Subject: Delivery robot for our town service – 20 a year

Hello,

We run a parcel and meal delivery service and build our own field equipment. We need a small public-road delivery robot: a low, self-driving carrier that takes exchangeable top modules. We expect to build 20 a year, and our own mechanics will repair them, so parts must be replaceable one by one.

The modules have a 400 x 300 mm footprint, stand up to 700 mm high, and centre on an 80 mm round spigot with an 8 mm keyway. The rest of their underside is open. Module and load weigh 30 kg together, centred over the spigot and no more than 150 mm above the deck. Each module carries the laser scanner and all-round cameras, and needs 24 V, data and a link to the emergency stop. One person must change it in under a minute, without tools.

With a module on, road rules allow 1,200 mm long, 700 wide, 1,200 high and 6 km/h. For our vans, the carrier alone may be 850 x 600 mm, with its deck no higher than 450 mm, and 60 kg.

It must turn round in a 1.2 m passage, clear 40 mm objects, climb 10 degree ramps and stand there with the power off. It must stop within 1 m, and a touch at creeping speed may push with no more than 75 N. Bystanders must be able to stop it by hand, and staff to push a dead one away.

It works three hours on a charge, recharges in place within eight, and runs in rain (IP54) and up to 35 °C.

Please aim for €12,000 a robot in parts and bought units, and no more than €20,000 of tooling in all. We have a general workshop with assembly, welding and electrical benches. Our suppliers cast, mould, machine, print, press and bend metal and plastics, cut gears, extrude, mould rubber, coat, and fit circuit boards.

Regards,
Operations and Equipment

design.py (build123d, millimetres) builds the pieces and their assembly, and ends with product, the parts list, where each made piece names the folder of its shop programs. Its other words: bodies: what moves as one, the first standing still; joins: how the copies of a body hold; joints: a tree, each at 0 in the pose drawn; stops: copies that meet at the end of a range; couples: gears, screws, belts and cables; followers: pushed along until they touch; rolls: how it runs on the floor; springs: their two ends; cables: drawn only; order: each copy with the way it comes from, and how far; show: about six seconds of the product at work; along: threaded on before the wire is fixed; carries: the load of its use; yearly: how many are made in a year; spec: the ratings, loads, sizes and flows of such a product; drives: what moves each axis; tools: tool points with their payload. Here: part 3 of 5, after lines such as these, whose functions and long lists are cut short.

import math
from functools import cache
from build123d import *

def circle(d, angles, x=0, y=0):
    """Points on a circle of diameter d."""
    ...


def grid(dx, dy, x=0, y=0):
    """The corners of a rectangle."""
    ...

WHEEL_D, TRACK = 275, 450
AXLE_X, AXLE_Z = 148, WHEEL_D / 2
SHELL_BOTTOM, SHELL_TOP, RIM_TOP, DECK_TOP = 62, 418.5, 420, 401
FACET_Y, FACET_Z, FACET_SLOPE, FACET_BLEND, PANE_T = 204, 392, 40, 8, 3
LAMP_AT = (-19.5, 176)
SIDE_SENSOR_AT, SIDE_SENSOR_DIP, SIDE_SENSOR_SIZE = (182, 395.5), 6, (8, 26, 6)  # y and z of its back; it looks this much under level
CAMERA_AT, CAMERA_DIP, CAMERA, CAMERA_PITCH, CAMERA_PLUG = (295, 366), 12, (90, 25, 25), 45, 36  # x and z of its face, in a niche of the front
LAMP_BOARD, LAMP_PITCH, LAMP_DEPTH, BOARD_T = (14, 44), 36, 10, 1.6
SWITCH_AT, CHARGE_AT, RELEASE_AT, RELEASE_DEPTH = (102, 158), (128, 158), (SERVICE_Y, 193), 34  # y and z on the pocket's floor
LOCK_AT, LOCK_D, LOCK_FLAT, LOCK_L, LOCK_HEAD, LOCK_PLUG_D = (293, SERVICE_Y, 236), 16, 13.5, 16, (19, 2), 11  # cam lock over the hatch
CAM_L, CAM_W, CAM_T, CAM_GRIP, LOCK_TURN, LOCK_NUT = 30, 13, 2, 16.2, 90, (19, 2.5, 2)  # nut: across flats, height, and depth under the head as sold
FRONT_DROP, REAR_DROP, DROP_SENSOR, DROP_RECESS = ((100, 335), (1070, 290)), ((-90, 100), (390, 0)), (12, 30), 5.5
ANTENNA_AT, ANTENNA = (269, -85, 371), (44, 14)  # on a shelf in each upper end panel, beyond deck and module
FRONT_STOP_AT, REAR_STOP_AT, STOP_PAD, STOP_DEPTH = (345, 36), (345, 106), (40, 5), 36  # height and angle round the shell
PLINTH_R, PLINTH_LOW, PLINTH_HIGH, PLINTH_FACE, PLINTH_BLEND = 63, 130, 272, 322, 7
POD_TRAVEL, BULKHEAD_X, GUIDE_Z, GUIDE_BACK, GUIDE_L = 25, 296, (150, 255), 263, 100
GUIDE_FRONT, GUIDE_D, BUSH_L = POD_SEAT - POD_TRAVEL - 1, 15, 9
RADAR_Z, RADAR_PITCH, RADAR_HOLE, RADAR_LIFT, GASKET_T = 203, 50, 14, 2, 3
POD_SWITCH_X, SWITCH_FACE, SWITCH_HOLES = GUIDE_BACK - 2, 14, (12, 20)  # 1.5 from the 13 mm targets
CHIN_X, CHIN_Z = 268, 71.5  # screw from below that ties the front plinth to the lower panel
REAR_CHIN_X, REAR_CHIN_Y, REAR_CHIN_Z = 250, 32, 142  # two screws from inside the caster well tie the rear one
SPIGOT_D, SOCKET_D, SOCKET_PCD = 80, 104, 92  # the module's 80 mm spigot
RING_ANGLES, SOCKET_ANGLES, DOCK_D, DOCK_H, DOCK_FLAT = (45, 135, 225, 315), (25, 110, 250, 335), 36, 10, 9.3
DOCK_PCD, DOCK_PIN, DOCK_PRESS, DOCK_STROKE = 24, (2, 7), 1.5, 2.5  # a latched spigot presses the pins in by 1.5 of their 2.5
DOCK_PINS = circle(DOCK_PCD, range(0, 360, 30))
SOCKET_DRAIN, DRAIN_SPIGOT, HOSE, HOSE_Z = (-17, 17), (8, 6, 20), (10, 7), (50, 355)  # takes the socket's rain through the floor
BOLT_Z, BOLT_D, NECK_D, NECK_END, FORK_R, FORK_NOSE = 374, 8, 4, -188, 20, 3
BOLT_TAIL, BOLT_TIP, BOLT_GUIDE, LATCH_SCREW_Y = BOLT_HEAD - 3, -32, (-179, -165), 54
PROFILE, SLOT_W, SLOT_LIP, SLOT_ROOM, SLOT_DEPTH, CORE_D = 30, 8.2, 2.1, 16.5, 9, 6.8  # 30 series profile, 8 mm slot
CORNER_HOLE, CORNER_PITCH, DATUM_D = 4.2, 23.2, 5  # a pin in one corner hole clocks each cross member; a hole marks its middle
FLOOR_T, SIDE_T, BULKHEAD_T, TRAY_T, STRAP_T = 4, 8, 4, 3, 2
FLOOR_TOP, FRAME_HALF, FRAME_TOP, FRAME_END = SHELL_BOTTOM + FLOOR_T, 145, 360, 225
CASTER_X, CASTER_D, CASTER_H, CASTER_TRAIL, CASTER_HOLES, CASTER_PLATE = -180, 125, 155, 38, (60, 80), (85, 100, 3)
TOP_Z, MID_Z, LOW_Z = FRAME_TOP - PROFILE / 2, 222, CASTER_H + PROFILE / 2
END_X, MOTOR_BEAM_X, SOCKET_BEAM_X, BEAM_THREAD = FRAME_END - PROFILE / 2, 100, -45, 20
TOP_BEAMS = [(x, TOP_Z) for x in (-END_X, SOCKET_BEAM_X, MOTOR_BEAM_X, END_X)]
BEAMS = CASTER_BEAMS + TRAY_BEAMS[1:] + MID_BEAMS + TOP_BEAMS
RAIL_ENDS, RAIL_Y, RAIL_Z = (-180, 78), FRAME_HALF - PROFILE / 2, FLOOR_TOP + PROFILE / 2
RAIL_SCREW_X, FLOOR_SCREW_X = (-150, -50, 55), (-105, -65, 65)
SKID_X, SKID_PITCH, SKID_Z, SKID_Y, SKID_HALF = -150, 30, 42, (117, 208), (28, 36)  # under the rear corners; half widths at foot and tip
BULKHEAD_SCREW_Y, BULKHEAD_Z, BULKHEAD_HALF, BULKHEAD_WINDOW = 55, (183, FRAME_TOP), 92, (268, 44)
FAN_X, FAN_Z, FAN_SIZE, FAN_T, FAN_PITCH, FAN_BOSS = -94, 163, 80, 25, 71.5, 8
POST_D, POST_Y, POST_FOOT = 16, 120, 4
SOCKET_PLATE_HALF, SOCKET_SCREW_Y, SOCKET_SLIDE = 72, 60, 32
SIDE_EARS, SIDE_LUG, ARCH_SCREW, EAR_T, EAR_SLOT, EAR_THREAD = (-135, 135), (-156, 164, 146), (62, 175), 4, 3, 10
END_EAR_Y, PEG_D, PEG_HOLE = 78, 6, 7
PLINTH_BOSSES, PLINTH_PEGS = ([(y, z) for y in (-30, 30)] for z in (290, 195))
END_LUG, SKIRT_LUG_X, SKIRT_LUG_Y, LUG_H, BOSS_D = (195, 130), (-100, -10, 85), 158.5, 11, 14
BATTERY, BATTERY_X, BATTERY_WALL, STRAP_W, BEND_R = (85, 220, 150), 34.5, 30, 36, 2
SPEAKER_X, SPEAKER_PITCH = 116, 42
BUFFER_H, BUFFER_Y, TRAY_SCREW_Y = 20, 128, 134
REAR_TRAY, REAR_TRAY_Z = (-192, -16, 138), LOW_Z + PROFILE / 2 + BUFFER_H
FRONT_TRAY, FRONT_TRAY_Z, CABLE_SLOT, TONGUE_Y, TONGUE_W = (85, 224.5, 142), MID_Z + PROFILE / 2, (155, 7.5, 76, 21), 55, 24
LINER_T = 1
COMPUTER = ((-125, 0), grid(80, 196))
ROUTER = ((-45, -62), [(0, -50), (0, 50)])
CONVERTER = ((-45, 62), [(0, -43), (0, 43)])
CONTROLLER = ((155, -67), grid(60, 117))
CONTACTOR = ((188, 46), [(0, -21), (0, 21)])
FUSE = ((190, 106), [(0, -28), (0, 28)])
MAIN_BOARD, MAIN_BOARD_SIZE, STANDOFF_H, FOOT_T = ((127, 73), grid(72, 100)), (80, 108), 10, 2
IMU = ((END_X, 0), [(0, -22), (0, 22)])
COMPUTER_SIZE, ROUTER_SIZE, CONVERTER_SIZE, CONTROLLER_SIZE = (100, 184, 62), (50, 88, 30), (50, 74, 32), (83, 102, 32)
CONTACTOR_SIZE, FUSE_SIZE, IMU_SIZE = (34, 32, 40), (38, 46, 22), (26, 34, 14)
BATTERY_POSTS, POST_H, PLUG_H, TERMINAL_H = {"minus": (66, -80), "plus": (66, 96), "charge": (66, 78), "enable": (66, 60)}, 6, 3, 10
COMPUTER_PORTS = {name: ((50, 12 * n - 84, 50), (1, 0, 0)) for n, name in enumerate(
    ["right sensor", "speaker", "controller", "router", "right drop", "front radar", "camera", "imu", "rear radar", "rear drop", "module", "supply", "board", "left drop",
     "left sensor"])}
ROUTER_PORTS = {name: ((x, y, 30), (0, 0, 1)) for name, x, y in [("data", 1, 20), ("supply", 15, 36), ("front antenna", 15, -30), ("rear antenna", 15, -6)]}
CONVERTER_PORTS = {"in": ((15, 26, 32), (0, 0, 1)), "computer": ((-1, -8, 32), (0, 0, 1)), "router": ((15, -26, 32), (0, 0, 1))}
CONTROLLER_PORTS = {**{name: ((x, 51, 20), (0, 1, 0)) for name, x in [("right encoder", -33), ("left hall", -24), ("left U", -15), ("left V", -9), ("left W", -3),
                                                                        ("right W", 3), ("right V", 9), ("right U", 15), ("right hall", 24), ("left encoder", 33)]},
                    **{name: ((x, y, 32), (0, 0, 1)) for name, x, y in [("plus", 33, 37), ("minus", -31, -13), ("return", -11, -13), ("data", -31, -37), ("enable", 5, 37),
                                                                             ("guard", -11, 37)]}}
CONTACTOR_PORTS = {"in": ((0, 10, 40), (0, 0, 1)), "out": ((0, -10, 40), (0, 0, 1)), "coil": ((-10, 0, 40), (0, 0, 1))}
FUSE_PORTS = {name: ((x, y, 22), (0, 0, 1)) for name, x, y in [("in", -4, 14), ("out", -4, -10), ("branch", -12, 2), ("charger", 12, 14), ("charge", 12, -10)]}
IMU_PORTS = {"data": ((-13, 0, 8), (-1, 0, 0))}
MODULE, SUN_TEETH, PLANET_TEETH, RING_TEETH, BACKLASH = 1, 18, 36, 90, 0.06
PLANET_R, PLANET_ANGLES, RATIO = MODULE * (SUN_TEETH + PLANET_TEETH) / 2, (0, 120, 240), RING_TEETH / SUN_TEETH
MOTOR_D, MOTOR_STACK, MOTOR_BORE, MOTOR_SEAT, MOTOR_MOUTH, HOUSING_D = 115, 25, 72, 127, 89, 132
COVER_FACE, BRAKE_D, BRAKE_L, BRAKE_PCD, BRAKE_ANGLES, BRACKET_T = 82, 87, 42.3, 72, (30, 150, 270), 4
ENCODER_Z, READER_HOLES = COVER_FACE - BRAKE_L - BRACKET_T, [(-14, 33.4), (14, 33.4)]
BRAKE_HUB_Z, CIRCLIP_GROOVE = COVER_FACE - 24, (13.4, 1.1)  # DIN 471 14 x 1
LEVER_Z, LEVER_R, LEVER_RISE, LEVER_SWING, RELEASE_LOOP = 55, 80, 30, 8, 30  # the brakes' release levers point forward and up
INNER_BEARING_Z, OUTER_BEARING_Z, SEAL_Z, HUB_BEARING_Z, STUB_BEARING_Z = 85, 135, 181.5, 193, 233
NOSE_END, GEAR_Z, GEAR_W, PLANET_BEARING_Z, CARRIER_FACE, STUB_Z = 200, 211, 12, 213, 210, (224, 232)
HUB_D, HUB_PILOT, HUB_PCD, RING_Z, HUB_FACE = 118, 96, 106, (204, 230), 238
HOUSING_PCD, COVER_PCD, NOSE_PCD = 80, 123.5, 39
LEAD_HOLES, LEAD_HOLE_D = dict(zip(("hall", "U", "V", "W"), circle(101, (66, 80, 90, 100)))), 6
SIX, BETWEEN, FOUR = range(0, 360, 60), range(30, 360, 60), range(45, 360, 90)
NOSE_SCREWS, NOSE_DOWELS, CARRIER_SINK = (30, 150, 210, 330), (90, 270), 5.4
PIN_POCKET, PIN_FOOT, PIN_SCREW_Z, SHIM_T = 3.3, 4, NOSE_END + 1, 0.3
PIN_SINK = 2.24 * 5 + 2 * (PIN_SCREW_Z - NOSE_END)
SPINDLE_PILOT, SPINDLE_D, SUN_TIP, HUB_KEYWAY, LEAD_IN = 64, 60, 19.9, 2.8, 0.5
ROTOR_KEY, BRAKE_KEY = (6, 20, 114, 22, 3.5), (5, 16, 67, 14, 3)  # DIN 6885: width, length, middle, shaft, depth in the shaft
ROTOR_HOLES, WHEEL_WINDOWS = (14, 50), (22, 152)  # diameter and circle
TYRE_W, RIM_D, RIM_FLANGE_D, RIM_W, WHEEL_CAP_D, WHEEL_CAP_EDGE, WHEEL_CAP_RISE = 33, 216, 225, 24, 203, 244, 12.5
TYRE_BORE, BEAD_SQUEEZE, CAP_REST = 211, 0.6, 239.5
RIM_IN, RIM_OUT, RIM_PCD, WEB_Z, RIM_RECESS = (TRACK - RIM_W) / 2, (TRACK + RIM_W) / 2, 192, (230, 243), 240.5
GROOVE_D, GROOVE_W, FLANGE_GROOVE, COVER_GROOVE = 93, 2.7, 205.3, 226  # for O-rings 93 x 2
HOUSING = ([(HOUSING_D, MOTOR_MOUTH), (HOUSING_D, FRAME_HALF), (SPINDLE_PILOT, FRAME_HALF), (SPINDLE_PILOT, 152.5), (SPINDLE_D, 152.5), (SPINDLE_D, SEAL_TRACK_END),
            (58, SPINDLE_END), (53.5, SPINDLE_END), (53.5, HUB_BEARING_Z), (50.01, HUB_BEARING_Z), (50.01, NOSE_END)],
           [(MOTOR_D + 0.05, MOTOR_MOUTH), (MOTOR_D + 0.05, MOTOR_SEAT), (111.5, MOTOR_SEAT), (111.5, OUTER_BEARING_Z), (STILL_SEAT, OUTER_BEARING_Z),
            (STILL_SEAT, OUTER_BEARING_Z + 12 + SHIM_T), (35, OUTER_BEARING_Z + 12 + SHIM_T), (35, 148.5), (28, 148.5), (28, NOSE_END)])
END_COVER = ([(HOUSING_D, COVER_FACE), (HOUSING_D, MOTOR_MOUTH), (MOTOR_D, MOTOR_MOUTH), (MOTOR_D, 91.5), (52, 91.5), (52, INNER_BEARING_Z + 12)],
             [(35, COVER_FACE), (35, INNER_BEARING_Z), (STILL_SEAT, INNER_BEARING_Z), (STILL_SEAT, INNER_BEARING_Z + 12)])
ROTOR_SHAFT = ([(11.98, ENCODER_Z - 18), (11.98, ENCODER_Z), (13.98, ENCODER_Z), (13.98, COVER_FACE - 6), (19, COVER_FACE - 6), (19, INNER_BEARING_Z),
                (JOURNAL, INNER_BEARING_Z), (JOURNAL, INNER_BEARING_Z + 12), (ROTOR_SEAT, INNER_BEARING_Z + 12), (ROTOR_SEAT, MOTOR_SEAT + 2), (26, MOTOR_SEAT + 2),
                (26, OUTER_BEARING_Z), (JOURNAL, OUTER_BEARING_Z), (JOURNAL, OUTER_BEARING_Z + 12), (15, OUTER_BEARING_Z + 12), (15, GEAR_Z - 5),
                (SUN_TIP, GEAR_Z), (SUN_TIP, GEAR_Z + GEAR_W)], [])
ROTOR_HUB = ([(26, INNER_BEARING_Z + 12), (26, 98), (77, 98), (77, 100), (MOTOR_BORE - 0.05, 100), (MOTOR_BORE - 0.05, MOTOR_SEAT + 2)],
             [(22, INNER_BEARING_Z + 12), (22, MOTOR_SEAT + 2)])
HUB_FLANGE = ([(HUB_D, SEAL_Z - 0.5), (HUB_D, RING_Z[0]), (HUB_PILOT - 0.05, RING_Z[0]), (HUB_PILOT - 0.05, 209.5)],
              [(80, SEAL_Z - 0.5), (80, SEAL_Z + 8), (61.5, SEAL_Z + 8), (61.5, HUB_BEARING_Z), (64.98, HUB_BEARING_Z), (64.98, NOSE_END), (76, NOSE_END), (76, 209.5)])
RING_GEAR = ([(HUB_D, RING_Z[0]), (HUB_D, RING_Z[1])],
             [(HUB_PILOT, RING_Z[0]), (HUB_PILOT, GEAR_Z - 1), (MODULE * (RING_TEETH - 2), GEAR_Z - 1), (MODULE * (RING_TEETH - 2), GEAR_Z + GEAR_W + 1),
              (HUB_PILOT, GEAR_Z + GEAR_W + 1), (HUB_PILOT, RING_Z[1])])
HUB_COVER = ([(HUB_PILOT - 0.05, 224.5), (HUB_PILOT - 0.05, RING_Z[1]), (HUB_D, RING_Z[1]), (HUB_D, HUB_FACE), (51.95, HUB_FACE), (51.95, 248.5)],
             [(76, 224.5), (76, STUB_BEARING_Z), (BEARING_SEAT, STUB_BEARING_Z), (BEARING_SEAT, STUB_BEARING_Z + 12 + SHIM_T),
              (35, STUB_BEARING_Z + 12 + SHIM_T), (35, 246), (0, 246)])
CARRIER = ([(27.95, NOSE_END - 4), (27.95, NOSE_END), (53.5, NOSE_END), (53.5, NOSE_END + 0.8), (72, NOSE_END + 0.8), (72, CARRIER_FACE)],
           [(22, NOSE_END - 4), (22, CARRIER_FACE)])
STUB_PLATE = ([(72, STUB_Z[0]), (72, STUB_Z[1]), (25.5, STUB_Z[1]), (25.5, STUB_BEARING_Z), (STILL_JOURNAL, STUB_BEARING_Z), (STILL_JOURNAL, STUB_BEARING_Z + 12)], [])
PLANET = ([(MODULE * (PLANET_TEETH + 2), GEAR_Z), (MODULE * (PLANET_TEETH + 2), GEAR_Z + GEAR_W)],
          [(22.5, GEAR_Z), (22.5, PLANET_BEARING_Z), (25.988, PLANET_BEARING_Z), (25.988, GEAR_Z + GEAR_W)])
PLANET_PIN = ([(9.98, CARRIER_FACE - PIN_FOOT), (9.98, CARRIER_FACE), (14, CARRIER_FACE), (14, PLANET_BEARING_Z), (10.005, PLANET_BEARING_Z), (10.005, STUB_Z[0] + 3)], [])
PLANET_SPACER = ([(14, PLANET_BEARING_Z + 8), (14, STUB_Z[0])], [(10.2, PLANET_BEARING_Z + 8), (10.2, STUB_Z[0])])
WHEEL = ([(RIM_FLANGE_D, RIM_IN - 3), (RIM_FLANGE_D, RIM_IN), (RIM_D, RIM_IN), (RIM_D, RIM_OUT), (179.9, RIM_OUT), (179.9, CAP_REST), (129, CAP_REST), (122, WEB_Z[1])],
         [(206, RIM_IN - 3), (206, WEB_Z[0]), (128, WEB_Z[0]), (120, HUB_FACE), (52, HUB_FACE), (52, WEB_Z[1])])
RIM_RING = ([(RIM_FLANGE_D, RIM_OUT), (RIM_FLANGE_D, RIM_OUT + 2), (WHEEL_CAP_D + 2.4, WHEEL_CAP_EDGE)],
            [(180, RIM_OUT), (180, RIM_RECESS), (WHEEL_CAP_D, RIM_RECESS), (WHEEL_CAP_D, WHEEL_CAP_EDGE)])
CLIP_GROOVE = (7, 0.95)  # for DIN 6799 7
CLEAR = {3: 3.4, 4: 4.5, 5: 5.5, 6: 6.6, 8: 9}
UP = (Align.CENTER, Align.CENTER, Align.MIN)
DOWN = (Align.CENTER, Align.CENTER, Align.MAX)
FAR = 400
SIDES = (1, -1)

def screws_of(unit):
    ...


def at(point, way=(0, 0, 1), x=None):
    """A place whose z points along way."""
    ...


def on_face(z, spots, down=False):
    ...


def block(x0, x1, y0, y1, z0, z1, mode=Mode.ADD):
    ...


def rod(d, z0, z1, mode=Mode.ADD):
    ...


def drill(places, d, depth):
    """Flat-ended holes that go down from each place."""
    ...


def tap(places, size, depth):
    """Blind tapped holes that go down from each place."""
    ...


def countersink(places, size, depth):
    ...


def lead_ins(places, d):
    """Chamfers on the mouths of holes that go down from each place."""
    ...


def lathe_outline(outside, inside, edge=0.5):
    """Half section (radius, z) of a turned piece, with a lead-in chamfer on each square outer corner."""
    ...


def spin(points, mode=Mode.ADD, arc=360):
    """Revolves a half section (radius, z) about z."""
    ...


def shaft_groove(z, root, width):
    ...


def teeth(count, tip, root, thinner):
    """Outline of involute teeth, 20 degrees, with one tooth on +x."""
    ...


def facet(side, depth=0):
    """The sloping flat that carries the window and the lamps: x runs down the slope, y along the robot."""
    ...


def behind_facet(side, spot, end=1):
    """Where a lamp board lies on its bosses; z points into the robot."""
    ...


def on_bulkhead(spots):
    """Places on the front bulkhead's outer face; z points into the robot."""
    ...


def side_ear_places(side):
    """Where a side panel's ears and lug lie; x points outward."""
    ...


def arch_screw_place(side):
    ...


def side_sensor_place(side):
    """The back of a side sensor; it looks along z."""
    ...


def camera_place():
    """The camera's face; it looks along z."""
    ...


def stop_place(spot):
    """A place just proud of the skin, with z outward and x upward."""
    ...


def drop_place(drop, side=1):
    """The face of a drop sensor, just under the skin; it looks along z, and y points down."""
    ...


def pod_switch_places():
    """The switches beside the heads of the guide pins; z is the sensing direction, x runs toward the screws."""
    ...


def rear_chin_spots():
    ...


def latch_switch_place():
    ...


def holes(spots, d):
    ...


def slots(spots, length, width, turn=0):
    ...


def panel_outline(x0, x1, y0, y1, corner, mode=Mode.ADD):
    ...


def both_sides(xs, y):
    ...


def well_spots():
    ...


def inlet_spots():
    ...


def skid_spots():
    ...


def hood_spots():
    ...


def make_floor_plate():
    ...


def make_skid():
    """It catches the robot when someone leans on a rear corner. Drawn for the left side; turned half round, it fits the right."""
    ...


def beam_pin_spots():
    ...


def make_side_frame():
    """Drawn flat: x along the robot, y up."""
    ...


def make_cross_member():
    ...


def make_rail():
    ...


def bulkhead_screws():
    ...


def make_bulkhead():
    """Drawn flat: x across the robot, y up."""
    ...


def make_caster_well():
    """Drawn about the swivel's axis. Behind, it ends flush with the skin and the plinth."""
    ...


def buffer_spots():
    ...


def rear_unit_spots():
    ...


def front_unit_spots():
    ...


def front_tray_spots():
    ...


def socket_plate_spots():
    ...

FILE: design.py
def liner(opening, depth):
    """A collar that guards cables from the edge of an opening; its flange lies under z = 0."""
    with BuildPart() as collar:
        extrude(offset(opening, -0.15, mode=Mode.PRIVATE), depth)
        extrude(offset(opening, LINER_T, mode=Mode.PRIVATE), -LINER_T)
        extrude(offset(opening, -0.15 - LINER_T, mode=Mode.PRIVATE), depth, both=True, mode=Mode.SUBTRACT)
    return collar.part


def make_slot_liner():
    return liner(RectangleRounded(*CABLE_SLOT[2:], 4), TRAY_T)


@cache
def make_window_liner():
    return liner(Circle(BULKHEAD_WINDOW[1] / 2), BULKHEAD_T)


def make_socket_plate():
    with BuildPart() as plate:
        with BuildSketch():
            panel_outline(SOCKET_BEAM_X - PROFILE / 2, MOTOR_BEAM_X + PROFILE / 2, -SOCKET_PLATE_HALF, SOCKET_PLATE_HALF, 6)
            holes(socket_plate_spots(), CLEAR[6])
            slots([(MOTOR_BEAM_X - SOCKET_SLIDE / 2, 0)], SOCKET_SLIDE + DATUM_D + 0.2, DATUM_D + 0.2)  # slides home on the dowel
            holes([SOCKET_DRAIN], DRAIN_SPIGOT[0] + 0.1)
            holes([(0, 0)], 20.3)  # the docking connector's M20 tail, with its flat
            with Locations((DOCK_FLAT + 0.15, 0)):
                Rectangle(2, 10, align=(Align.MIN, Align.CENTER))
        extrude(amount=TRAY_T)
        countersink(on_face(0, circle(SOCKET_PCD, SOCKET_ANGLES), down=True), 4, TRAY_T)
    return plate.part


def make_main_board():
    with BuildPart() as board:
        with BuildSketch():
            Rectangle(*MAIN_BOARD_SIZE)
            holes(MAIN_BOARD[1], 3.2)
        extrude(amount=BOARD_T)
    return board.part


@cache
def make_lamp_board():
    with BuildPart() as board:
        with BuildSketch():
            Rectangle(*LAMP_BOARD)
            holes(both_sides([0], LAMP_PITCH / 2), 2.4)
        extrude(amount=BOARD_T)
    return board.part


def shaft_keyway(key):
    width, length, middle, shaft, depth = key
    with BuildSketch(Plane((shaft / 2 - depth, 0, middle), x_dir=(0, 0, 1), z_dir=(1, 0, 0))) as keyway:
        SlotOverall(length, width)
    extrude(keyway.sketch, depth + 1, mode=Mode.SUBTRACT)


def cut_teeth(count, tip, z0, z1):
    with BuildSketch(Plane.XY.offset(z0)) as gaps:
        Circle(tip / 2 + 2)
        add(teeth(count, tip / 2 + 0.2, MODULE * (count / 2 - 1.25), BACKLASH), mode=Mode.SUBTRACT)
    extrude(gaps.sketch, z1 - z0, dir=(0, 0, 1), mode=Mode.SUBTRACT)


@cache
def make_motor_housing():
    with BuildPart() as housing:
        spin(lathe_outline(*HOUSING))
        drill(on_face(FRAME_HALF, circle(HOUSING_PCD, SIX)), 6, FRAME_HALF - OUTER_BEARING_Z)
        tap(on_face(MOTOR_MOUTH, circle(COVER_PCD, FOUR), down=True), 4, 11)
        tap(on_face(NOSE_END, circle(NOSE_PCD, NOSE_SCREWS)), 5, 13)
        drill(on_face(NOSE_END, circle(NOSE_PCD, NOSE_DOWELS)), 5, 7)
    return housing.part


@cache
def make_end_cover():
    with BuildPart() as cover:
        spin(lathe_outline(*END_COVER))
        drill(on_face(COVER_FACE, circle(COVER_PCD, FOUR), down=True), CLEAR[4], MOTOR_MOUTH - COVER_FACE)
        drill(on_face(COVER_FACE, circle(BRAKE_PCD, BRAKE_ANGLES), down=True), 4, 10)
        drill(on_face(COVER_FACE, LEAD_HOLES.values(), down=True), LEAD_HOLE_D, 10)  # the leads are potted in these holes; the potting is left out
    return cover.part

@cache
def make_sun_shaft():
    with BuildPart() as shaft:
        spin(lathe_outline(*ROTOR_SHAFT, 0.3))
        cut_teeth(SUN_TEETH, SUN_TIP, GEAR_Z - 6, GEAR_Z + GEAR_W)
        shaft_keyway(ROTOR_KEY)
        shaft_keyway(BRAKE_KEY)
        shaft_groove(BRAKE_HUB_Z - CIRCLIP_GROOVE[1], *CIRCLIP_GROOVE)
    return shaft.part


@cache
def make_rotor_hub():
    width, _, _, shaft, _ = ROTOR_KEY
    with BuildPart() as hub:
        spin(lathe_outline(*ROTOR_HUB))
        drill(on_face(MOTOR_SEAT + 2, circle(ROTOR_HOLES[1], BETWEEN)), ROTOR_HOLES[0], 40)
        block(0, shaft / 2 + HUB_KEYWAY, -width / 2, width / 2, INNER_BEARING_Z, MOTOR_SEAT + 2, Mode.SUBTRACT)
    return hub.part


@cache
def make_encoder_bracket():
    with BuildPart() as bracket:
        with BuildSketch():
            Circle(BRAKE_D / 2)
            holes([(0, 0)], 36)
            holes(circle(BRAKE_PCD, BRAKE_ANGLES), CLEAR[4])
            holes(READER_HOLES, 3)
        extrude(amount=BRACKET_T)
    return bracket.part


@cache
def make_hub_flange():
    with BuildPart() as flange:
        spin(lathe_outline(*HUB_FLANGE))
        shaft_groove(FLANGE_GROOVE, GROOVE_D, GROOVE_W)
        tap(on_face(RING_Z[0], circle(HUB_PCD, SIX)), 5, 13)
    return flange.part


@cache
def make_ring_gear():
    with BuildPart() as ring:
        spin(lathe_outline(*RING_GEAR))
        with BuildSketch(Plane.XY.offset(RING_Z[0])):
            add(ring_gaps())
        extrude(amount=RING_Z[1] - RING_Z[0], dir=(0, 0, 1), mode=Mode.SUBTRACT)
        drill(on_face(RING_Z[1], circle(HUB_PCD, SIX)), CLEAR[5], RING_Z[1] - RING_Z[0])
        tap(on_face(RING_Z[1], circle(HUB_PCD, BETWEEN)), 5, 9)
    return ring.part


def ring_gaps():
    """The room inside the ring gear's teeth; a tooth stands on +x."""
    return Rot(0, 0, 180 / RING_TEETH) * teeth(RING_TEETH, MODULE * (RING_TEETH / 2 + 1.25), MODULE * (RING_TEETH / 2 - 1) - 0.1, -BACKLASH)


@cache
def make_hub_cover():
    with BuildPart() as cover:
        spin(lathe_outline(*HUB_COVER))
        shaft_groove(COVER_GROOVE, GROOVE_D, GROOVE_W)
        countersink(on_face(HUB_FACE, circle(HUB_PCD, SIX)), 5, HUB_FACE - RING_Z[1])
        drill(on_face(HUB_FACE, circle(HUB_PCD, BETWEEN)), CLEAR[5], HUB_FACE - RING_Z[1])
    return cover.part


def planet_spots():
    return circle(2 * PLANET_R, PLANET_ANGLES)


@cache
def make_planet_carrier():
    depth = CARRIER_FACE - NOSE_END
    with BuildPart() as carrier:
        spin(lathe_outline(*CARRIER))
        drill(on_face(CARRIER_FACE, circle(NOSE_PCD, NOSE_SCREWS)), CLEAR[5], depth)
        drill(on_face(CARRIER_FACE, circle(NOSE_PCD, NOSE_SCREWS)), 9.5, CARRIER_SINK)
        drill(on_face(CARRIER_FACE, circle(NOSE_PCD, NOSE_DOWELS)), 5.05, depth)
        drill(on_face(CARRIER_FACE, planet_spots()), 10, PIN_FOOT + 0.3)
        drill(on_face(CARRIER_FACE, planet_spots()), CLEAR[5], depth)
        with Locations(*on_face(NOSE_END, planet_spots(), down=True)):
            Cone(0, PIN_SINK / 2, PIN_SINK / 2, align=DOWN, mode=Mode.SUBTRACT)
        lead_ins(on_face(CARRIER_FACE, planet_spots()), 10)
    return carrier.part


@cache
def make_stub_plate():
    with BuildPart() as plate:
        spin(lathe_outline(*STUB_PLATE))
        drill(on_face(STUB_Z[0], planet_spots(), down=True), 10.05, PIN_POCKET)
        countersink(on_face(STUB_Z[1], planet_spots()), 5, STUB_Z[1] - STUB_Z[0])
    return plate.part


@cache
def make_planet():
    with BuildPart() as planet:
        spin(lathe_outline(*PLANET, 0.3))
        cut_teeth(PLANET_TEETH, MODULE * (PLANET_TEETH + 2), GEAR_Z, GEAR_Z + GEAR_W)
    return planet.part


@cache
def make_planet_pin():
    with BuildPart() as pin:
        spin(lathe_outline(*PLANET_PIN))
        rod(5, CARRIER_FACE - PIN_FOOT, STUB_Z[0] + 3, Mode.SUBTRACT)
    return pin.part


@cache
def make_planet_spacer():
    with BuildPart() as spacer:
        spin(lathe_outline(*PLANET_SPACER, 0.2))
    return spacer.part


@cache
def make_wheel():
    with BuildPart() as wheel:
        spin(lathe_outline(*WHEEL))
        drill(on_face(WEB_Z[1], circle(HUB_PCD, BETWEEN)), CLEAR[5], WEB_Z[1] - HUB_FACE)
        drill(on_face(WEB_Z[1], circle(WHEEL_WINDOWS[1], SIX)), WHEEL_WINDOWS[0], WEB_Z[1] - WEB_Z[0])
        drill(on_face(RIM_OUT, circle(RIM_PCD, BETWEEN)), 4, RIM_OUT - WEB_Z[0])
    return wheel.part


@cache
def make_tyre():
    with BuildPart() as tyre:
        with BuildSketch(Plane.XZ) as section:
            with Locations(((WHEEL_D - TYRE_W) / 2, TRACK / 2)):
                Circle(TYRE_W / 2)
            with Locations((RIM_FLANGE_D / 2 + 0.2, TRACK / 2)):
                Rectangle(40, 2 * TYRE_W, align=(Align.MAX, Align.CENTER), mode=Mode.SUBTRACT)
            with Locations((TYRE_BORE / 2, TRACK / 2)):  # the bead, stretched on the rim and squeezed by its ring
                Rectangle(10, RIM_W + BEAD_SQUEEZE, align=(Align.MIN, Align.CENTER))
            chamfer(section.vertices().group_by(Axis.X)[0], 0.5)
        revolve(axis=Axis.Z)
    return tyre.part


@cache
def make_rim_ring():
    with BuildPart() as ring:
        spin(lathe_outline(*RIM_RING, 0.3))
        countersink(on_face(RIM_RECESS, circle(RIM_PCD, BETWEEN)), 4, RIM_RECESS - RIM_OUT)
    return ring.part


@cache
def make_wheel_cap():
    r, wall, window = WHEEL_CAP_D / 2 - 0.6, 2.5, WHEEL_WINDOWS[0] / 2
    ball = (r ** 2 + WHEEL_CAP_RISE ** 2) / 2 / WHEEL_CAP_RISE
    centre = WHEEL_CAP_EDGE + WHEEL_CAP_RISE - ball

    def dome(radius, inset=0):
        return radius, centre + math.sqrt((ball - inset) ** 2 - radius ** 2)

    with BuildPart(mode=Mode.PRIVATE) as hook:  # its 45 degree back lets the cap be prised off
        root = dome(WHEEL_WINDOWS[1] / 2 + window)[1] - 1.5
        spin([(window - 3.2, root), (window - 1.8, WEB_Z[0] - 4), (window - 0.8, WEB_Z[0] - 4), (window + 0.7, WEB_Z[0] - 1.2), (window + 0.7, WEB_Z[0] - 0.7),
              (window - 0.2, WEB_Z[0] + 0.2), (window - 0.2, root)], arc=50)
    with BuildPart() as cap:
        with BuildSketch(Plane.XZ):
            with BuildLine():
                ThreePointArc(dome(0), dome(r / 2), dome(r))
                Polyline(dome(r), (r, RIM_RECESS + 0.8), (r - wall, RIM_RECESS + 0.8), dome(r - wall, wall))
                ThreePointArc(dome(r - wall, wall), dome(r / 2, wall), dome(0, wall))
                Line(dome(0, wall), dome(0))
            make_face()
        revolve(axis=Axis.Z)
        with PolarLocations(WHEEL_WINDOWS[1] / 2, 6):
            add(hook.part, rotation=(0, 0, -25))
        with Locations(*on_face(CAP_REST, circle(WHEEL_WINDOWS[1], BETWEEN))):  # feet on the wheel's web
            Cylinder(3.5, dome(WHEEL_WINDOWS[1] / 2, wall / 2)[1] - CAP_REST, align=UP)
    return cap.part


# ================================================================ standard parts
@cache
def sleeve(outer, inner, z0, z1):
    with BuildPart() as part:
        rod(outer, z0, z1)
        if inner:
            rod(inner, z0, z1, Mode.SUBTRACT)
    return part.part


@cache
def turned(*points):
    """A round part from the corners (diameter, z) of its section."""
    with BuildPart() as part:
        spin([(d / 2, z) for d, z in points])
    return part.part


@cache
def screw(head, size, length, key):
    """head: its corners (diameter, z) from the shank to the top; key: across the flats of its socket."""
    top = head[-1][1]
    with BuildPart() as part:
        add(turned((0, -length), (0.8 * size, -length), (size, 0.1 * size - length), *head, (0, top)))
        with BuildSketch(Plane.XY.offset(top)):
            RegularPolygon(key / 2, 6, major_radius=False)
        extrude(amount=-0.4 * size, mode=Mode.SUBTRACT)
    return part.part


def cap_screw(size, length):
    d, key = {3: (5.5, 2.5), 4: (7, 3), 5: (8.5, 4), 6: (10, 5)}[size]
    return screw(((size, 0), (d, 0), (d, 0.9 * size), (0.9 * d, size)), size, length, key)


def button_screw(size, length):
    d, key = {3: (5.7, 2), 4: (7.6, 2.5), 5: (9.5, 3), 6: (10.5, 4), 8: (14, 5)}[size]
    return screw(((size, 0), (d, 0), (d, 0.08 * size), (0.85 * d, 0.3 * size), (0.5 * d, 0.55 * size)), size, length, key)


def sunk_screw(size, length):
    return screw(((size, -0.62 * size), (2.24 * size, 0)), size, length, {4: 2.5, 5: 3}[size])


def set_screw(size, length):
    return screw(((size, 0),), size, length, size / 2)


def tapping_screw(size, length):
    return turned((0, -length), (0.2 * size, -length), (size, 0.8 * size - length), (size, 0), (1.9 * size, 0), (1.9 * size, 0.48 * size),
                  (1.25 * size, 0.83 * size), (0, 0.83 * size))


@cache
def nut(size, flats, height, collar=0):
    with BuildPart() as part:
        with BuildSketch():
            RegularPolygon(flats / 2, 6, major_radius=False)
        extrude(amount=height)
        rod(0.94 * flats, 0, height + collar)
        rod(size, 0, height + collar, Mode.SUBTRACT)
    return part.part


@cache
def slot_nut(size):
    """Its shoulders bear under the slot's lips at z = 0; the slot runs along x. A sprung ball on the slot's floor keeps it where it is set."""
    half = [(3.9, 1.6), (3.9, 0), (8, 0), (8, -2.4), (6.2, -4.2)]
    with BuildPart() as part:
        with BuildSketch(Plane.YZ.offset(-8)):
            Polygon(*half[::-1], *[(-y, z) for y, z in half], align=None)
        extrude(amount=18)
        with Locations((7, 0, SLOT_LIP - SLOT_DEPTH)):
            add(turned((0, 0), (1, 0), (3.5, 1.2), (3.5, 3), (0, 3)))
        rod(size, -5, 2, Mode.SUBTRACT)
    return part.part


def bearing_ring(bore, outer, width, inner_ring):
    split = bore + 0.32 * (outer - bore)
    seat, race, edge = (bore, split, 0.6) if inner_ring else (outer, split + 0.6, -0.6)
    return turned((race, 0), (seat + edge, 0), (seat, 0.3), (seat, width - 0.3), (seat + edge, width), (race, width))


@cache
def parallel_key(width, length, *_):
    with BuildPart() as key:
        with BuildSketch():
            SlotOverall(length, width)
        extrude(amount=width)
    return key.part


@cache
def o_ring(bore):
    with BuildPart() as ring:
        Torus(bore / 2 + 1, 1)
    return ring.part


def make_e_clip():
    with BuildPart() as clip:
        add(sleeve(14, CLIP_GROOVE[0], 0, 0.9))
        with BuildSketch():
            Polygon((0, -2.9), (3, -2.9), (8, -4), (8, 4), (3, 2.9), (0, 2.9), align=None)
        extrude(amount=1, mode=Mode.SUBTRACT)
    return clip.part


@cache
def make_circlip():
    with BuildPart() as clip:
        add(sleeve(17, CIRCLIP_GROOVE[0], 0, 1))
        block(-5, 5, -10.2, -7.5, 0, 1)
        block(-1.65, 1.65, -11, 0, 0, 1, Mode.SUBTRACT)
        drill(on_face(1, [(side * 3.3, -8.3) for side in SIDES]), 1.7, 1)
    return clip.part


@cache
def make_plunger_body():
    """Its nose is at z = 0."""
    return turned((0, -15), (5, -15), (6, -14.5), (6, -0.5), (5, 0), (3.4, 0), (3.6, -0.3), (3.6, -9), (0, -9))


@cache
def make_plunger_ball():
    with BuildPart() as ball:
        with Locations((0, 0, -0.75)):
            Sphere(1.75)
    return ball.part


def make_guide_pin():
    """ISO 7379; the end of the shoulder is at z = 0."""
    return screw(((6, -2.6), (4.6, -2.6), (4.6, 0), (7.98, 0), (7.98, GUIDE_L), (13, GUIDE_L), (13, GUIDE_L + 5.5)), 6, 11, 4)


def make_guide_bush():
    return turned((8.06, -BUSH_L), (9.4, -BUSH_L), (10, 0.8 - BUSH_L), (10, 0), (15, 0), (15, 1), (8.06, 1))


def make_buffer():
    return turned((0, -8), (6, -8), (6, 0), (20, 0), (20, BUFFER_H), (6, BUFFER_H), (6, BUFFER_H - 6), (0, BUFFER_H - 6))


# ================================================================ bought units
@cache
def make_stator():
    low = MOTOR_SEAT - MOTOR_STACK
    with BuildPart() as stator:
        spin([(43.5, low), (44.8, low), (44.8, low - 4.5), (46.8, low - 6.5), (52.7, low - 6.5), (54.7, low - 4.5), (54.7, low), (MOTOR_D / 2, low),
              (MOTOR_D / 2, MOTOR_SEAT - 0.4), (MOTOR_D / 2 - 0.4, MOTOR_SEAT), (54.7, MOTOR_SEAT), (54.7, MOTOR_SEAT + 4.5), (52.7, MOTOR_SEAT + 6.5), (46.8, MOTOR_SEAT + 6.5),
              (44.8, MOTOR_SEAT + 4.5), (44.8, MOTOR_SEAT), (43.5, MOTOR_SEAT)])
        with Locations((0, 0, low - 4), (0, 0, MOTOR_SEAT + 4)):  # between the coils
            with PolarLocations(50, 24, 7.5):
                Box(12, 1.3, 6, mode=Mode.SUBTRACT)
        spin([(44, low - 7.7), (52, low - 7.7), (52, low - 6.5), (44, low - 6.5)], arc=180)  # Hall board
    return stator.part


@cache
def make_rotor():
    with BuildPart() as rotor:
        add(sleeve(85.8, MOTOR_BORE, MOTOR_SEAT - MOTOR_STACK - 2, MOTOR_SEAT + 2))
        chamfer(rotor.edges().filter_by(GeomType.CIRCLE).group_by(SortBy.RADIUS)[0], 0.4)
        with Locations((0, 0, MOTOR_SEAT - MOTOR_STACK / 2)):  # between the magnets
            with PolarLocations(43, 28):
                Box(7.6, 0.5, MOTOR_STACK + 4, mode=Mode.SUBTRACT)
    return rotor.part


@cache
def make_brake_body():
    with BuildPart() as body:
        add(sleeve(BRAKE_D, 25, COVER_FACE - BRAKE_L, COVER_FACE - 12.2))
        add(sleeve(BRAKE_D, 25, COVER_FACE - 6, COVER_FACE))
        with Locations(*on_face(COVER_FACE, circle(BRAKE_PCD, BRAKE_ANGLES))):
            Cylinder(4, 14, align=DOWN)
        drill(on_face(COVER_FACE, circle(BRAKE_PCD, BRAKE_ANGLES)), 4.3, BRAKE_L)
        drill([at((*spot, LEVER_Z), (*spot, 0), (0, 0, 1)) for spot in circle(BRAKE_D, (LEVER_RISE - 90, LEVER_RISE + 90))], 5.1, 5)
    return body.part


@cache
def make_release_lever():
    """The yoke that rocks on the brake's body and lifts its armature; its eye lies on +x."""
    inner, outer = BRAKE_D + 4, BRAKE_D + 9
    with BuildPart() as lever:
        add(sleeve(outer, inner, -5, 5))
        block(-FAR, -5, -FAR, FAR, -5, 5, Mode.SUBTRACT)
        with Locations(*[at((0, side * (inner / 2 + 1), 0), (0, side, 0)) for side in SIDES]):
            Cylinder(2.5, 7, align=DOWN)
        block(inner / 2 + 1, LEVER_R + 6, -5, 5, -2.5, 2.5)
        drill([Pos(LEVER_R, 0, 2.5)], 3, 5)
    return lever.part


@cache
def make_brake_disc():
    with BuildPart() as disc:
        add(sleeve(62, 14, COVER_FACE - 12.1, COVER_FACE - 6.1))
        add(sleeve(24, 14, BRAKE_HUB_Z, COVER_FACE - 6))
        chamfer(disc.edges().filter_by(GeomType.CIRCLE).group_by(SortBy.RADIUS)[0].sort_by(Axis.Z)[-1], 0.4)
        block(0, 9.3, -2.5, 2.5, 0, COVER_FACE, Mode.SUBTRACT)
    return disc.part


@cache
def make_encoder_ring():
    with BuildPart() as ring:
        add(sleeve(31.8, 12, ENCODER_Z - 10, ENCODER_Z))
        add(sleeve(22, 12, ENCODER_Z - 18, ENCODER_Z))
        chamfer(ring.edges().filter_by(GeomType.CIRCLE).group_by(SortBy.RADIUS)[0].sort_by(Axis.Z)[-1], 0.4)
        drill([at((11, 0, ENCODER_Z - 14), (1, 0, 0))], 3, 6)
    return ring.part


@cache
def make_encoder_reader():
    with BuildPart() as reader:
        block(-17.5, 17.5, 16.4, 41.4, ENCODER_Z - 10, ENCODER_Z)
        fillet(reader.edges().filter_by(Axis.Z), 1.5)
        drill(on_face(ENCODER_Z - 10, READER_HOLES, down=True), CLEAR[3], 10)
        drill(on_face(ENCODER_Z - 10, READER_HOLES, down=True), 5.8, 3.2)
    return reader.part


def make_hub_seal():
    return turned((80, 0), (80, 7.5), (79, 8), (77, 8), (77, 2), (66, 2), (64, 7), (60, 5.5), (60, 5), (63, 0))


def make_caster_plate():
    with BuildPart() as plate:
        with BuildSketch():
            RectangleRounded(*CASTER_PLATE[:2], 7.5)
            holes(grid(*CASTER_HOLES), CLEAR[8])
        extrude(amount=-CASTER_PLATE[2])
        add(turned((0, -20.2), (12, -20.2), (18, -17.2), (12, -17.2), (12, -8), (59, -8), (46, -3), (0, -3)))  # upper race and king pin
    return plate.part


def make_caster_fork():
    axle = at((-CASTER_TRAIL, 0, CASTER_D / 2 - CASTER_H), (0, 1, 0))
    with BuildPart() as fork:
        with BuildSketch(Plane.YZ):
            with Locations((0, -14 - CASTER_H)):
                RectangleRounded(50, 2 * CASTER_H, 7.5)
                RectangleRounded(44, 2 * CASTER_H - 6, 4.5, mode=Mode.SUBTRACT)
        extrude(amount=CASTER_D, both=True)
        with BuildSketch(Plane.XZ):
            x, z = axle.position.X, axle.position.Z
            Polygon((32, -14), (-32, -14), (x - 13, z), (x - 9, z - 13), (x + 7, z - 13), (32, -25), align=None)
        extrude(amount=CASTER_D, both=True, mode=Mode.INTERSECT)
        add(turned((0, -14), (64, -14), (59, -8.2), (0, -8.2)))  # lower race
        rod(12.2, -20, 0, Mode.SUBTRACT)
        with Locations(axle):
            Cylinder(5, 66)
        with Locations(axle * Pos(0, 0, 25), axle * Pos(0, 0, -31.5)):
            add(nut(8, 16, 6.5))
    return fork.part


def make_caster_wheel():
    with BuildPart() as wheel:
        rod(CASTER_D, -18.5, 18.5)
        fillet(wheel.edges().filter_by(GeomType.CIRCLE), 6)
        for side in SIDES:
            rod(90, side * 7.5, side * 20, Mode.SUBTRACT)
        rod(22, -21.8, 21.8)
        rod(10.2, -22, 22, Mode.SUBTRACT)
    return wheel.part


def make_fan():
    with BuildPart() as fan:
        with BuildSketch():
            RectangleRounded(FAN_SIZE, FAN_SIZE, 3.5)
            holes([(0, 0)], 76.4)
            holes(grid(FAN_PITCH, FAN_PITCH), 3.8)
        extrude(amount=FAN_T)
        rod(35, 0, 24.5)
        with PolarLocations(28, 4):
            Box(22, 4, 3, align=UP)
        with Locations((0, 0, 14)):
            with PolarLocations(26, 7):
                Box(20, 20, 1.2, rotation=(45, 0, 0))
    return fan.part


def make_speaker():
    with BuildPart() as speaker:
        with BuildSketch():
            RectangleRounded(52, 52, 5)
            holes(grid(SPEAKER_PITCH, SPEAKER_PITCH), CLEAR[3])
        extrude(amount=3)
        add(turned((0, 3), (47, 3), (40, 18), (40, 32), (0, 32)))
        spin([(0, 0), (22, 0), (8, 13), (0, 10)], Mode.SUBTRACT)  # cone
    return speaker.part


def make_battery():
    with BuildPart() as battery:
        Box(*BATTERY, align=UP)
        fillet(battery.edges(), 5)
        with Locations(*[(x - BATTERY_X, y, BATTERY[2]) for x, y in BATTERY_POSTS.values()]):  # shrouded sockets
            Cylinder(4.5, POST_H, align=UP)
        for x in (-30, 30):  # handles
            block(x - 5, x + 5, -48, 48, BATTERY[2], BATTERY[2] + 26)
            block(x - 5, x + 5, -42, 42, BATTERY[2], BATTERY[2] + 20, Mode.SUBTRACT)
    return battery.part


def cased_unit(spots, size, foot, ports=None, fins=0, hole=CLEAR[4]):
    """A case of size on a foot plate with screw holes at the spots, its sockets, and cooling fins along y."""
    with BuildPart() as case:
        Box(*size, align=UP)
        fillet(case.edges().filter_by(Axis.Z), 3)
        with BuildSketch():
            RectangleRounded(*foot, 3)
            holes(spots, hole)
        extrude(amount=FOOT_T)
        if fins:
            with Locations((0, 0, size[2])):
                with GridLocations(size[0] / (fins + 1), 0, fins, 1):
                    Box(size[0] / (fins + 1) / 2, size[1], size[2] / 6, align=DOWN, mode=Mode.SUBTRACT)
        for port in (ports or {}).values():
            with Locations(at(*port)):
                Box(9, 8, 2 * PLUG_H)
    return case.part


def make_computer():
    with BuildPart() as computer:
        add(cased_unit(COMPUTER[1], COMPUTER_SIZE, (COMPUTER_SIZE[0], 208), COMPUTER_PORTS, 11))
        with Locations((0, 0, COMPUTER_SIZE[2])):  # the fan on its fins
            add(make_fan())
    return computer.part


def make_router():
    return cased_unit(ROUTER[1], ROUTER_SIZE, (30, 112), ROUTER_PORTS)


def make_converter():
    return cased_unit(CONVERTER[1], CONVERTER_SIZE, (30, 98), CONVERTER_PORTS)


def make_drive_controller():
    return cased_unit(CONTROLLER[1], CONTROLLER_SIZE, (CONTROLLER_SIZE[0], 126), CONTROLLER_PORTS)


def make_contactor():
    return cased_unit(CONTACTOR[1], CONTACTOR_SIZE, (20, 52), CONTACTOR_PORTS)


def make_main_fuse():
    return cased_unit(FUSE[1], FUSE_SIZE, (16, 66), FUSE_PORTS)


def make_imu():
    return cased_unit(IMU[1], IMU_SIZE, (20, 54), IMU_PORTS)


@cache
def make_limit_switch():
    with BuildPart() as switch:
        block(-4, 23, -5, 5, 0, 6)
        drill(on_face(6, [(x, 0) for x in SWITCH_HOLES]), 3.2, 6)
    return switch.part


@cache
def make_radar():
    return cased_unit([(side * RADAR_PITCH / 2, 0) for side in SIDES], (40, 40, 9), (RADAR_PITCH + 9, 12), hole=3.2)


@cache
def make_side_sensor():
    depth = SIDE_SENSOR_SIZE[2]
    with BuildPart() as sensor:
        Box(*SIDE_SENSOR_SIZE, align=UP)
        block(-2.4, 2.4, -LAMP_BOARD[1] / 2, LAMP_BOARD[1] / 2, depth - FOOT_T, depth)
        drill(on_face(depth, both_sides([0], LAMP_PITCH / 2)), 2.4, FOOT_T)
        block(-3, 1, -8, 8, depth, depth + 3)  # lens
    return sensor.part


def make_camera():
    """Its face is at z = 0."""
    width, height, depth = CAMERA
    with BuildPart() as camera:
        with BuildSketch():
            RectangleRounded(width, height, 8)
        extrude(amount=-depth)
        drill(on_face(0, [(x, 0) for x in (-32, -18, 0, 32)]), 10, 1)  # lenses
        drill(on_face(-depth, [(side * CAMERA_PITCH / 2, 0) for side in SIDES], down=True), 3, 6)
    return camera.part


@cache
def make_stop_button():
    with BuildPart() as button:
        add(turned((0, -STOP_DEPTH), (20, -STOP_DEPTH), (20, -13), (22, -13), (22, 0), (29.5, 0), (29.5, 11), (18, 11), (18, 20), (40, 20), (40, 30), (35, 36), (22, 39), (0, 39)))
        block(10, 12.7, -1.4, 1.4, -2, 0)  # lug against turning
    return button.part


def make_release_barrel():
    return turned((5.4, -RELEASE_DEPTH), (12, -RELEASE_DEPTH), (12, -14), (16, -14), (16, 0), (20, 0), (20, 4), (8.1, 4), (8.1, 2 - RELEASE_DEPTH), (5.4, 2 - RELEASE_DEPTH))


def make_release_knob():
    with BuildPart() as knob:
        add(turned((0, 3 - RELEASE_DEPTH), (8, 3 - RELEASE_DEPTH), (8, 4), (10, 4), (10, 19), (0, 19)))
        with Locations(at((0, 0, 19), (1, 0, 0))):
            Cylinder(5.5, 32)
    return knob.part


def make_lock_barrel():
    """The panel's seat is at z = 0."""
    head, height = LOCK_HEAD
    with BuildPart() as barrel:
        rod(LOCK_D, -LOCK_L, 0)
        Box(LOCK_D, LOCK_FLAT, 2 * LOCK_L, mode=Mode.INTERSECT)
        rod(head, 0, height)
        chamfer(barrel.edges().group_by(Axis.Z)[-1], 0.8)
        rod(LOCK_PLUG_D + 0.1, -LOCK_L, height, Mode.SUBTRACT)
    return barrel.part


def make_lock_plug():
    """With its cam, which points along x."""
    with BuildPart() as plug:
        rod(LOCK_PLUG_D, -CAM_GRIP, LOCK_HEAD[1])
        with Locations((0, 0, LOCK_HEAD[1])):  # keyway
            Box(2.3, 6.8, LOCK_L, align=DOWN, mode=Mode.SUBTRACT)
        with BuildSketch(Plane.XY.offset(-CAM_GRIP)):
            Circle(CAM_W / 2)
            panel_outline(-3, CAM_L, -CAM_W / 2, CAM_W / 2, 3)
        extrude(amount=-CAM_T)
        with BuildSketch(Plane.XY.offset(-CAM_GRIP - CAM_T)):  # the cam's screw
            RegularPolygon(3.5, 6, major_radius=False)
        extrude(amount=-3.5)
    return plug.part


def make_lock_nut():
    flats, height, door = LOCK_NUT
    with BuildPart() as lock_nut:
        with BuildSketch(Plane.XY.offset(-door)):
            RegularPolygon(flats / 2, 6, major_radius=False)
            Circle(LOCK_D / 2 + 0.05, mode=Mode.SUBTRACT)
        extrude(amount=-height)
    return lock_nut.part


def make_main_switch():
    return turned((0, -30), (14, -30), (14, -15), (16, -15), (16, 0), (18, 0), (18, 1), (16, 2), (12, 2), (12, 2.3), (0, 2.3))


def make_charge_socket():
    """The panel's back is at z = 0."""
    return turned((0, -12), (10, -12), (10, -7.5), (16, -7.5), (16, -2.5), (19, -2.5), (19, 0), (16, 0), (16, 11.5), (13.2, 11.5), (13.2, 1), (0, 1))


def make_charge_cap():
    return turned((15.6, 6.5), (19, 6.5), (19, 13), (0, 13), (0, 11.5), (15.6, 11.5))


def make_docking_connector():
    """Its sprung pins meet flat pads under the module as that is set down."""
    d, length = DOCK_PIN
    with BuildPart() as connector:
        add(turned((0, -16), (20, -16), (20, 0), (DOCK_D, 0), (DOCK_D, DOCK_H - 3), (0, DOCK_H - 3)))
        block(DOCK_FLAT, 11, -6, 6, -16, 0, Mode.SUBTRACT)
        drill(on_face(DOCK_H, DOCK_PINS), d + 0.1, length)
        with BuildSketch(Plane.XY.offset(DOCK_H - length + DOCK_PRESS - DOCK_STROKE)):  # room for the stroke
            Circle((DOCK_PCD + d) / 2 + 0.6)
            Circle((DOCK_PCD - d) / 2 - 0.6, mode=Mode.SUBTRACT)
        extrude(amount=DOCK_STROKE + 1, mode=Mode.SUBTRACT)
    return connector.part


def make_docking_pins():
    """Their tips are at z = 0."""
    d, length = DOCK_PIN
    with BuildPart() as pins:
        rod(DOCK_PCD + d + 1, -length, 1 - length)
        rod(DOCK_PCD - d - 1, -length, 1 - length, Mode.SUBTRACT)
        with Locations(*DOCK_PINS):
            Cylinder(d / 2, length, align=DOWN)
    return pins.part


# ================================================================ where the pieces sit
ENDS = [Pos(), Rot(0, 0, 180)]  # front, rear
DRIVES = [at((AXLE_X, 0, AXLE_Z), (0, side, 0), (-side, 0, 0)) for side in SIDES]  # left, right
ALONG, ACROSS, MIDDLE = (1, 0, 0), (0, 1, 0), [(0, 0)]


def at_ends(places):
    return [end * place for end in ENDS for place in places]


def in_drives(z, spots=MIDDLE, down=False):
    return [drive * place for drive in DRIVES for place in on_face(z, spots, down)]

def lifted(places, z):
    return [place * Pos(0, 0, z) for place in places]


def over_slots(z, spots, slot, way=1):
    """Screw seats over the slot of a profile; x runs along the slot."""
    return [at((x, y, z), (0, 0, way), slot) for x, y in spots]


def in_slots(seats, clamped):
    return lifted(seats, -clamped - SLOT_LIP)


def key_seats(key):
    return [drive * at((key[3] / 2 - key[4], 0, key[2]), (1, 0, 0), (0, 0, 1)) for drive in DRIVES]


def on_tray(unit, z):
    return Pos(*unit[0], z + TRAY_T)


def flipped(places):
    return [place * Rot(180, 0, 0) for place in places]


OUTER_Y = FRAME_HALF + SIDE_T
FLOOR_SEATS = over_slots(SHELL_BOTTOM, both_sides(FLOOR_SCREW_X, RAIL_Y), ALONG, -1)
SKID_SEATS = over_slots(SHELL_BOTTOM - EAR_T, skid_spots(), ALONG, -1)
RAIL_SEATS = [at((x, side * OUTER_Y, RAIL_Z), (0, side, 0)) for side in SIDES for x in RAIL_SCREW_X]
STRAP_SEATS = over_slots(FLOOR_TOP + PROFILE + STRAP_T, both_sides([BATTERY_X], RAIL_Y), ALONG)
BULKHEAD_SEATS = at_ends([at((FRAME_END + BULKHEAD_T, y, z), ALONG) for y, z in bulkhead_screws()])
BUFFER_SEATS = over_slots(LOW_Z + PROFILE / 2, buffer_spots(), ACROSS)
TRAY_SEATS = over_slots(FRONT_TRAY_Z + TRAY_T, front_tray_spots(), ACROSS)
PLATE_SEATS = over_slots(FRAME_TOP + TRAY_T, socket_plate_spots(), ACROSS)
POST_SEATS = over_slots(FRAME_TOP + POST_FOOT, both_sides([x for x, z in TOP_BEAMS], POST_Y), ACROSS)
LATCH_SEATS = over_slots(FRAME_TOP + EAR_T, both_sides([-END_X], LATCH_SCREW_Y), ACROSS)
END_EAR_SEATS = at_ends(over_slots(FRAME_TOP + EAR_T, both_sides([END_X], END_EAR_Y), ACROSS))
CASTER_SEATS = over_slots(CASTER_H - CASTER_PLATE[2], grid(*CASTER_HOLES, CASTER_X), ACROSS, -1)
IMU_SEATS = over_slots(FRAME_TOP + FOOT_T, screws_of(IMU), ACROSS)
SLOT_NUTS = {"Slot nut M6": (in_slots(FLOOR_SEATS, FLOOR_T) + in_slots(RAIL_SEATS, SIDE_T) + in_slots(STRAP_SEATS, STRAP_T) + in_slots(BULKHEAD_SEATS, BULKHEAD_T)
                             + in_slots(BUFFER_SEATS, 0) + in_slots(TRAY_SEATS + PLATE_SEATS, TRAY_T) + in_slots(POST_SEATS, POST_FOOT)
                             + in_slots(LATCH_SEATS + END_EAR_SEATS, EAR_T) + in_slots(SKID_SEATS, EAR_T + FLOOR_T)),
             "Slot nut M8": in_slots(CASTER_SEATS, CASTER_PLATE[2]), "Slot nut M4": in_slots(IMU_SEATS, FOOT_T)}
UNIT_SEATS = on_face(REAR_TRAY_Z, rear_unit_spots()) + on_face(FRONT_TRAY_Z, front_unit_spots())
SIDE_SEATS = [place for side in SIDES for place in lifted(side_ear_places(side), EAR_T) + [arch_screw_place(side)]]
SKIRT_INSERTS = on_face(FLOOR_TOP, both_sides(SKIRT_LUG_X, SKIRT_LUG_Y), down=True)
LUG_INSERTS = at_ends(on_face(FLOOR_TOP, both_sides(END_LUG[:1], END_LUG[1]), down=True))
WELL_INSERTS = on_face(FLOOR_TOP, well_spots(), down=True)
PLINTH_INSERTS = at_ends(on_bulkhead(PLINTH_BOSSES))
CHIN_INSERTS = on_face(CHIN_Z, [(CHIN_X, 0)], down=True) + [ENDS[1] * place for place in on_face(REAR_CHIN_Z, rear_chin_spots(), down=True)]
CHIN_SEATS = lifted(CHIN_INSERTS[:1], CHIN_Z - PLINTH_LOW + PLINTH_R + 0.5) + lifted(CHIN_INSERTS[1:], EAR_T)
INLET_INSERTS, HOOD_INSERTS = (on_face(FLOOR_TOP, spots, down=True) for spots in (inlet_spots(), hood_spots()))
DROP_SENSORS = [drop_place(FRONT_DROP, side) for side in SIDES] + [ENDS[1] * drop_place(REAR_DROP)]
ANTENNAS = at_ends([Pos(ANTENNA_AT)])
LENSES = at_ends([facet(-1, PANE_T).location, facet(1).location * Rot(180, 0, 0)])
LAMPS = at_ends([behind_facet(side, LAMP_AT) for side in SIDES])
SIDE_SENSORS = [side_sensor_place(side) for side in SIDES]
STOP_BUTTONS = [stop_place(spot) for spot in (FRONT_STOP_AT, REAR_STOP_AT, (REAR_STOP_AT[0], -REAR_STOP_AT[1]))]  # front, left, right
CAMERA_BACK = camera_place() * Pos(0, 0, -CAMERA[2]) * Rot(0, 180, 0)
BRAKES = [DRIVES[0] * Rot(0, 0, 180 - 2 * LEVER_RISE), DRIVES[1]]
LEVERS = [brake * Pos(0, 0, LEVER_Z) * Rot(0, 0, LEVER_RISE) for brake in BRAKES]
LIMIT_SWITCHES = at_ends(pod_switch_places()) + [latch_switch_place()]
PLANETS = [place * Rot(0, 0, 180 / PLANET_TEETH) for place in in_drives(0, planet_spots())]
CASTER = Pos(CASTER_X, 0, CASTER_H)
CASTER_AXLE = (CASTER_X - CASTER_TRAIL, 0, CASTER_D / 2)
BOLT = at((0, 0, BOLT_Z), ALONG)
LAMP_SCREWS = both_sides([0], LAMP_PITCH / 2)

if __name__ == "__main__":
    assembly = Compound(children=[
        Pos(0, 0, SHELL_BOTTOM) * make_floor_plate(),  # Floor plate-1
        *[at((RAIL_ENDS[0], side * RAIL_Y, RAIL_Z), ALONG) * make_rail() for side in SIDES],  # Rail
        *[at((0, y, 0), (0, -1, 0)) * make_side_frame() for y in (OUTER_Y, -FRAME_HALF)],  # Side frame
        *[at((x, 0, z), ACROSS) * make_cross_member() for x, z in BEAMS],  # Cross member
        *[at((x, OUTER_Y, z), ACROSS) * sleeve(4, 2.4, -16, 0) for x, z in beam_pin_spots()],  # Member pin
        *[end * at((FRAME_END, 0, 0), ALONG) * make_bulkhead() for end in ENDS],  # Bulkhead
        *[place * slot_nut(6) for place in SLOT_NUTS["Slot nut M6"]],  # Slot nut M6
        *[place * slot_nut(8) for place in SLOT_NUTS["Slot nut M8"]],  # Slot nut M8
        *[place * slot_nut(4) for place in SLOT_NUTS["Slot nut M4"]],  # Slot nut M4
        *[place * button_screw(6, 12) for place in FLOOR_SEATS],  # Floor screw
        *[Pos(SKID_X, 0, 0) * turn * make_skid() for turn in ENDS],  # Skid
        *[place * button_screw(6, 16) for place in SKID_SEATS],  # Skid screw
        *[place * button_screw(6, 16) for place in RAIL_SEATS],  # Rail screw
        *[at((x, side * OUTER_Y, z), (0, side, 0)) * button_screw(8, 25) for side in SIDES for x, z in BEAMS],  # Frame screw
        *[end * at((FRAME_END, 0, BULKHEAD_WINDOW[0]), ALONG) * make_window_liner() for end in ENDS],  # Window liner
        *[place * button_screw(6, 12) for place in BULKHEAD_SEATS],  # Bulkhead screw
        # caster
        Pos(CASTER_X, 0, 0) * make_caster_well(),  # Caster well-1
        *[place * sleeve(5, 4, -8, 0) for place in WELL_INSERTS],  # Well insert
        *[place * button_screw(4, 12) for place in lifted(WELL_INSERTS, FLOOR_T)],  # Well screw
        CASTER * make_caster_plate(),  # Caster plate-1
        CASTER * make_caster_fork(),  # Caster fork-1
        at(CASTER_AXLE, ACROSS) * make_caster_wheel(),  # Caster wheel-1
        *[place * button_screw(8, 10) for place in CASTER_SEATS],  # Caster screw
        # motors, brakes and encoders
        *[drive * make_motor_housing() for drive in DRIVES],  # Motor housing
        *[place * button_screw(6, 16) for place in in_drives(OUTER_Y, circle(HOUSING_PCD, SIX))],  # Housing screw
        *[drive * make_stator() for drive in DRIVES],  # Motor stator
        *[drive * make_rotor() for drive in DRIVES],  # Motor rotor
        *[drive * make_rotor_hub() for drive in DRIVES],  # Rotor hub
        *[drive * make_sun_shaft() for drive in DRIVES],  # Sun shaft
        *[place * parallel_key(*ROTOR_KEY) for place in key_seats(ROTOR_KEY)],  # Rotor key
        *[place * bearing_ring(20, 42, 12, True) for place in in_drives(OUTER_BEARING_Z)],  # Front bearing inner ring
        *[place * bearing_ring(20, 42, 12, False) for place in in_drives(OUTER_BEARING_Z)],  # Front bearing outer ring
        *[place * sleeve(41.7, 30, 0, SHIM_T) for place in in_drives(OUTER_BEARING_Z + 12)],  # Motor shim
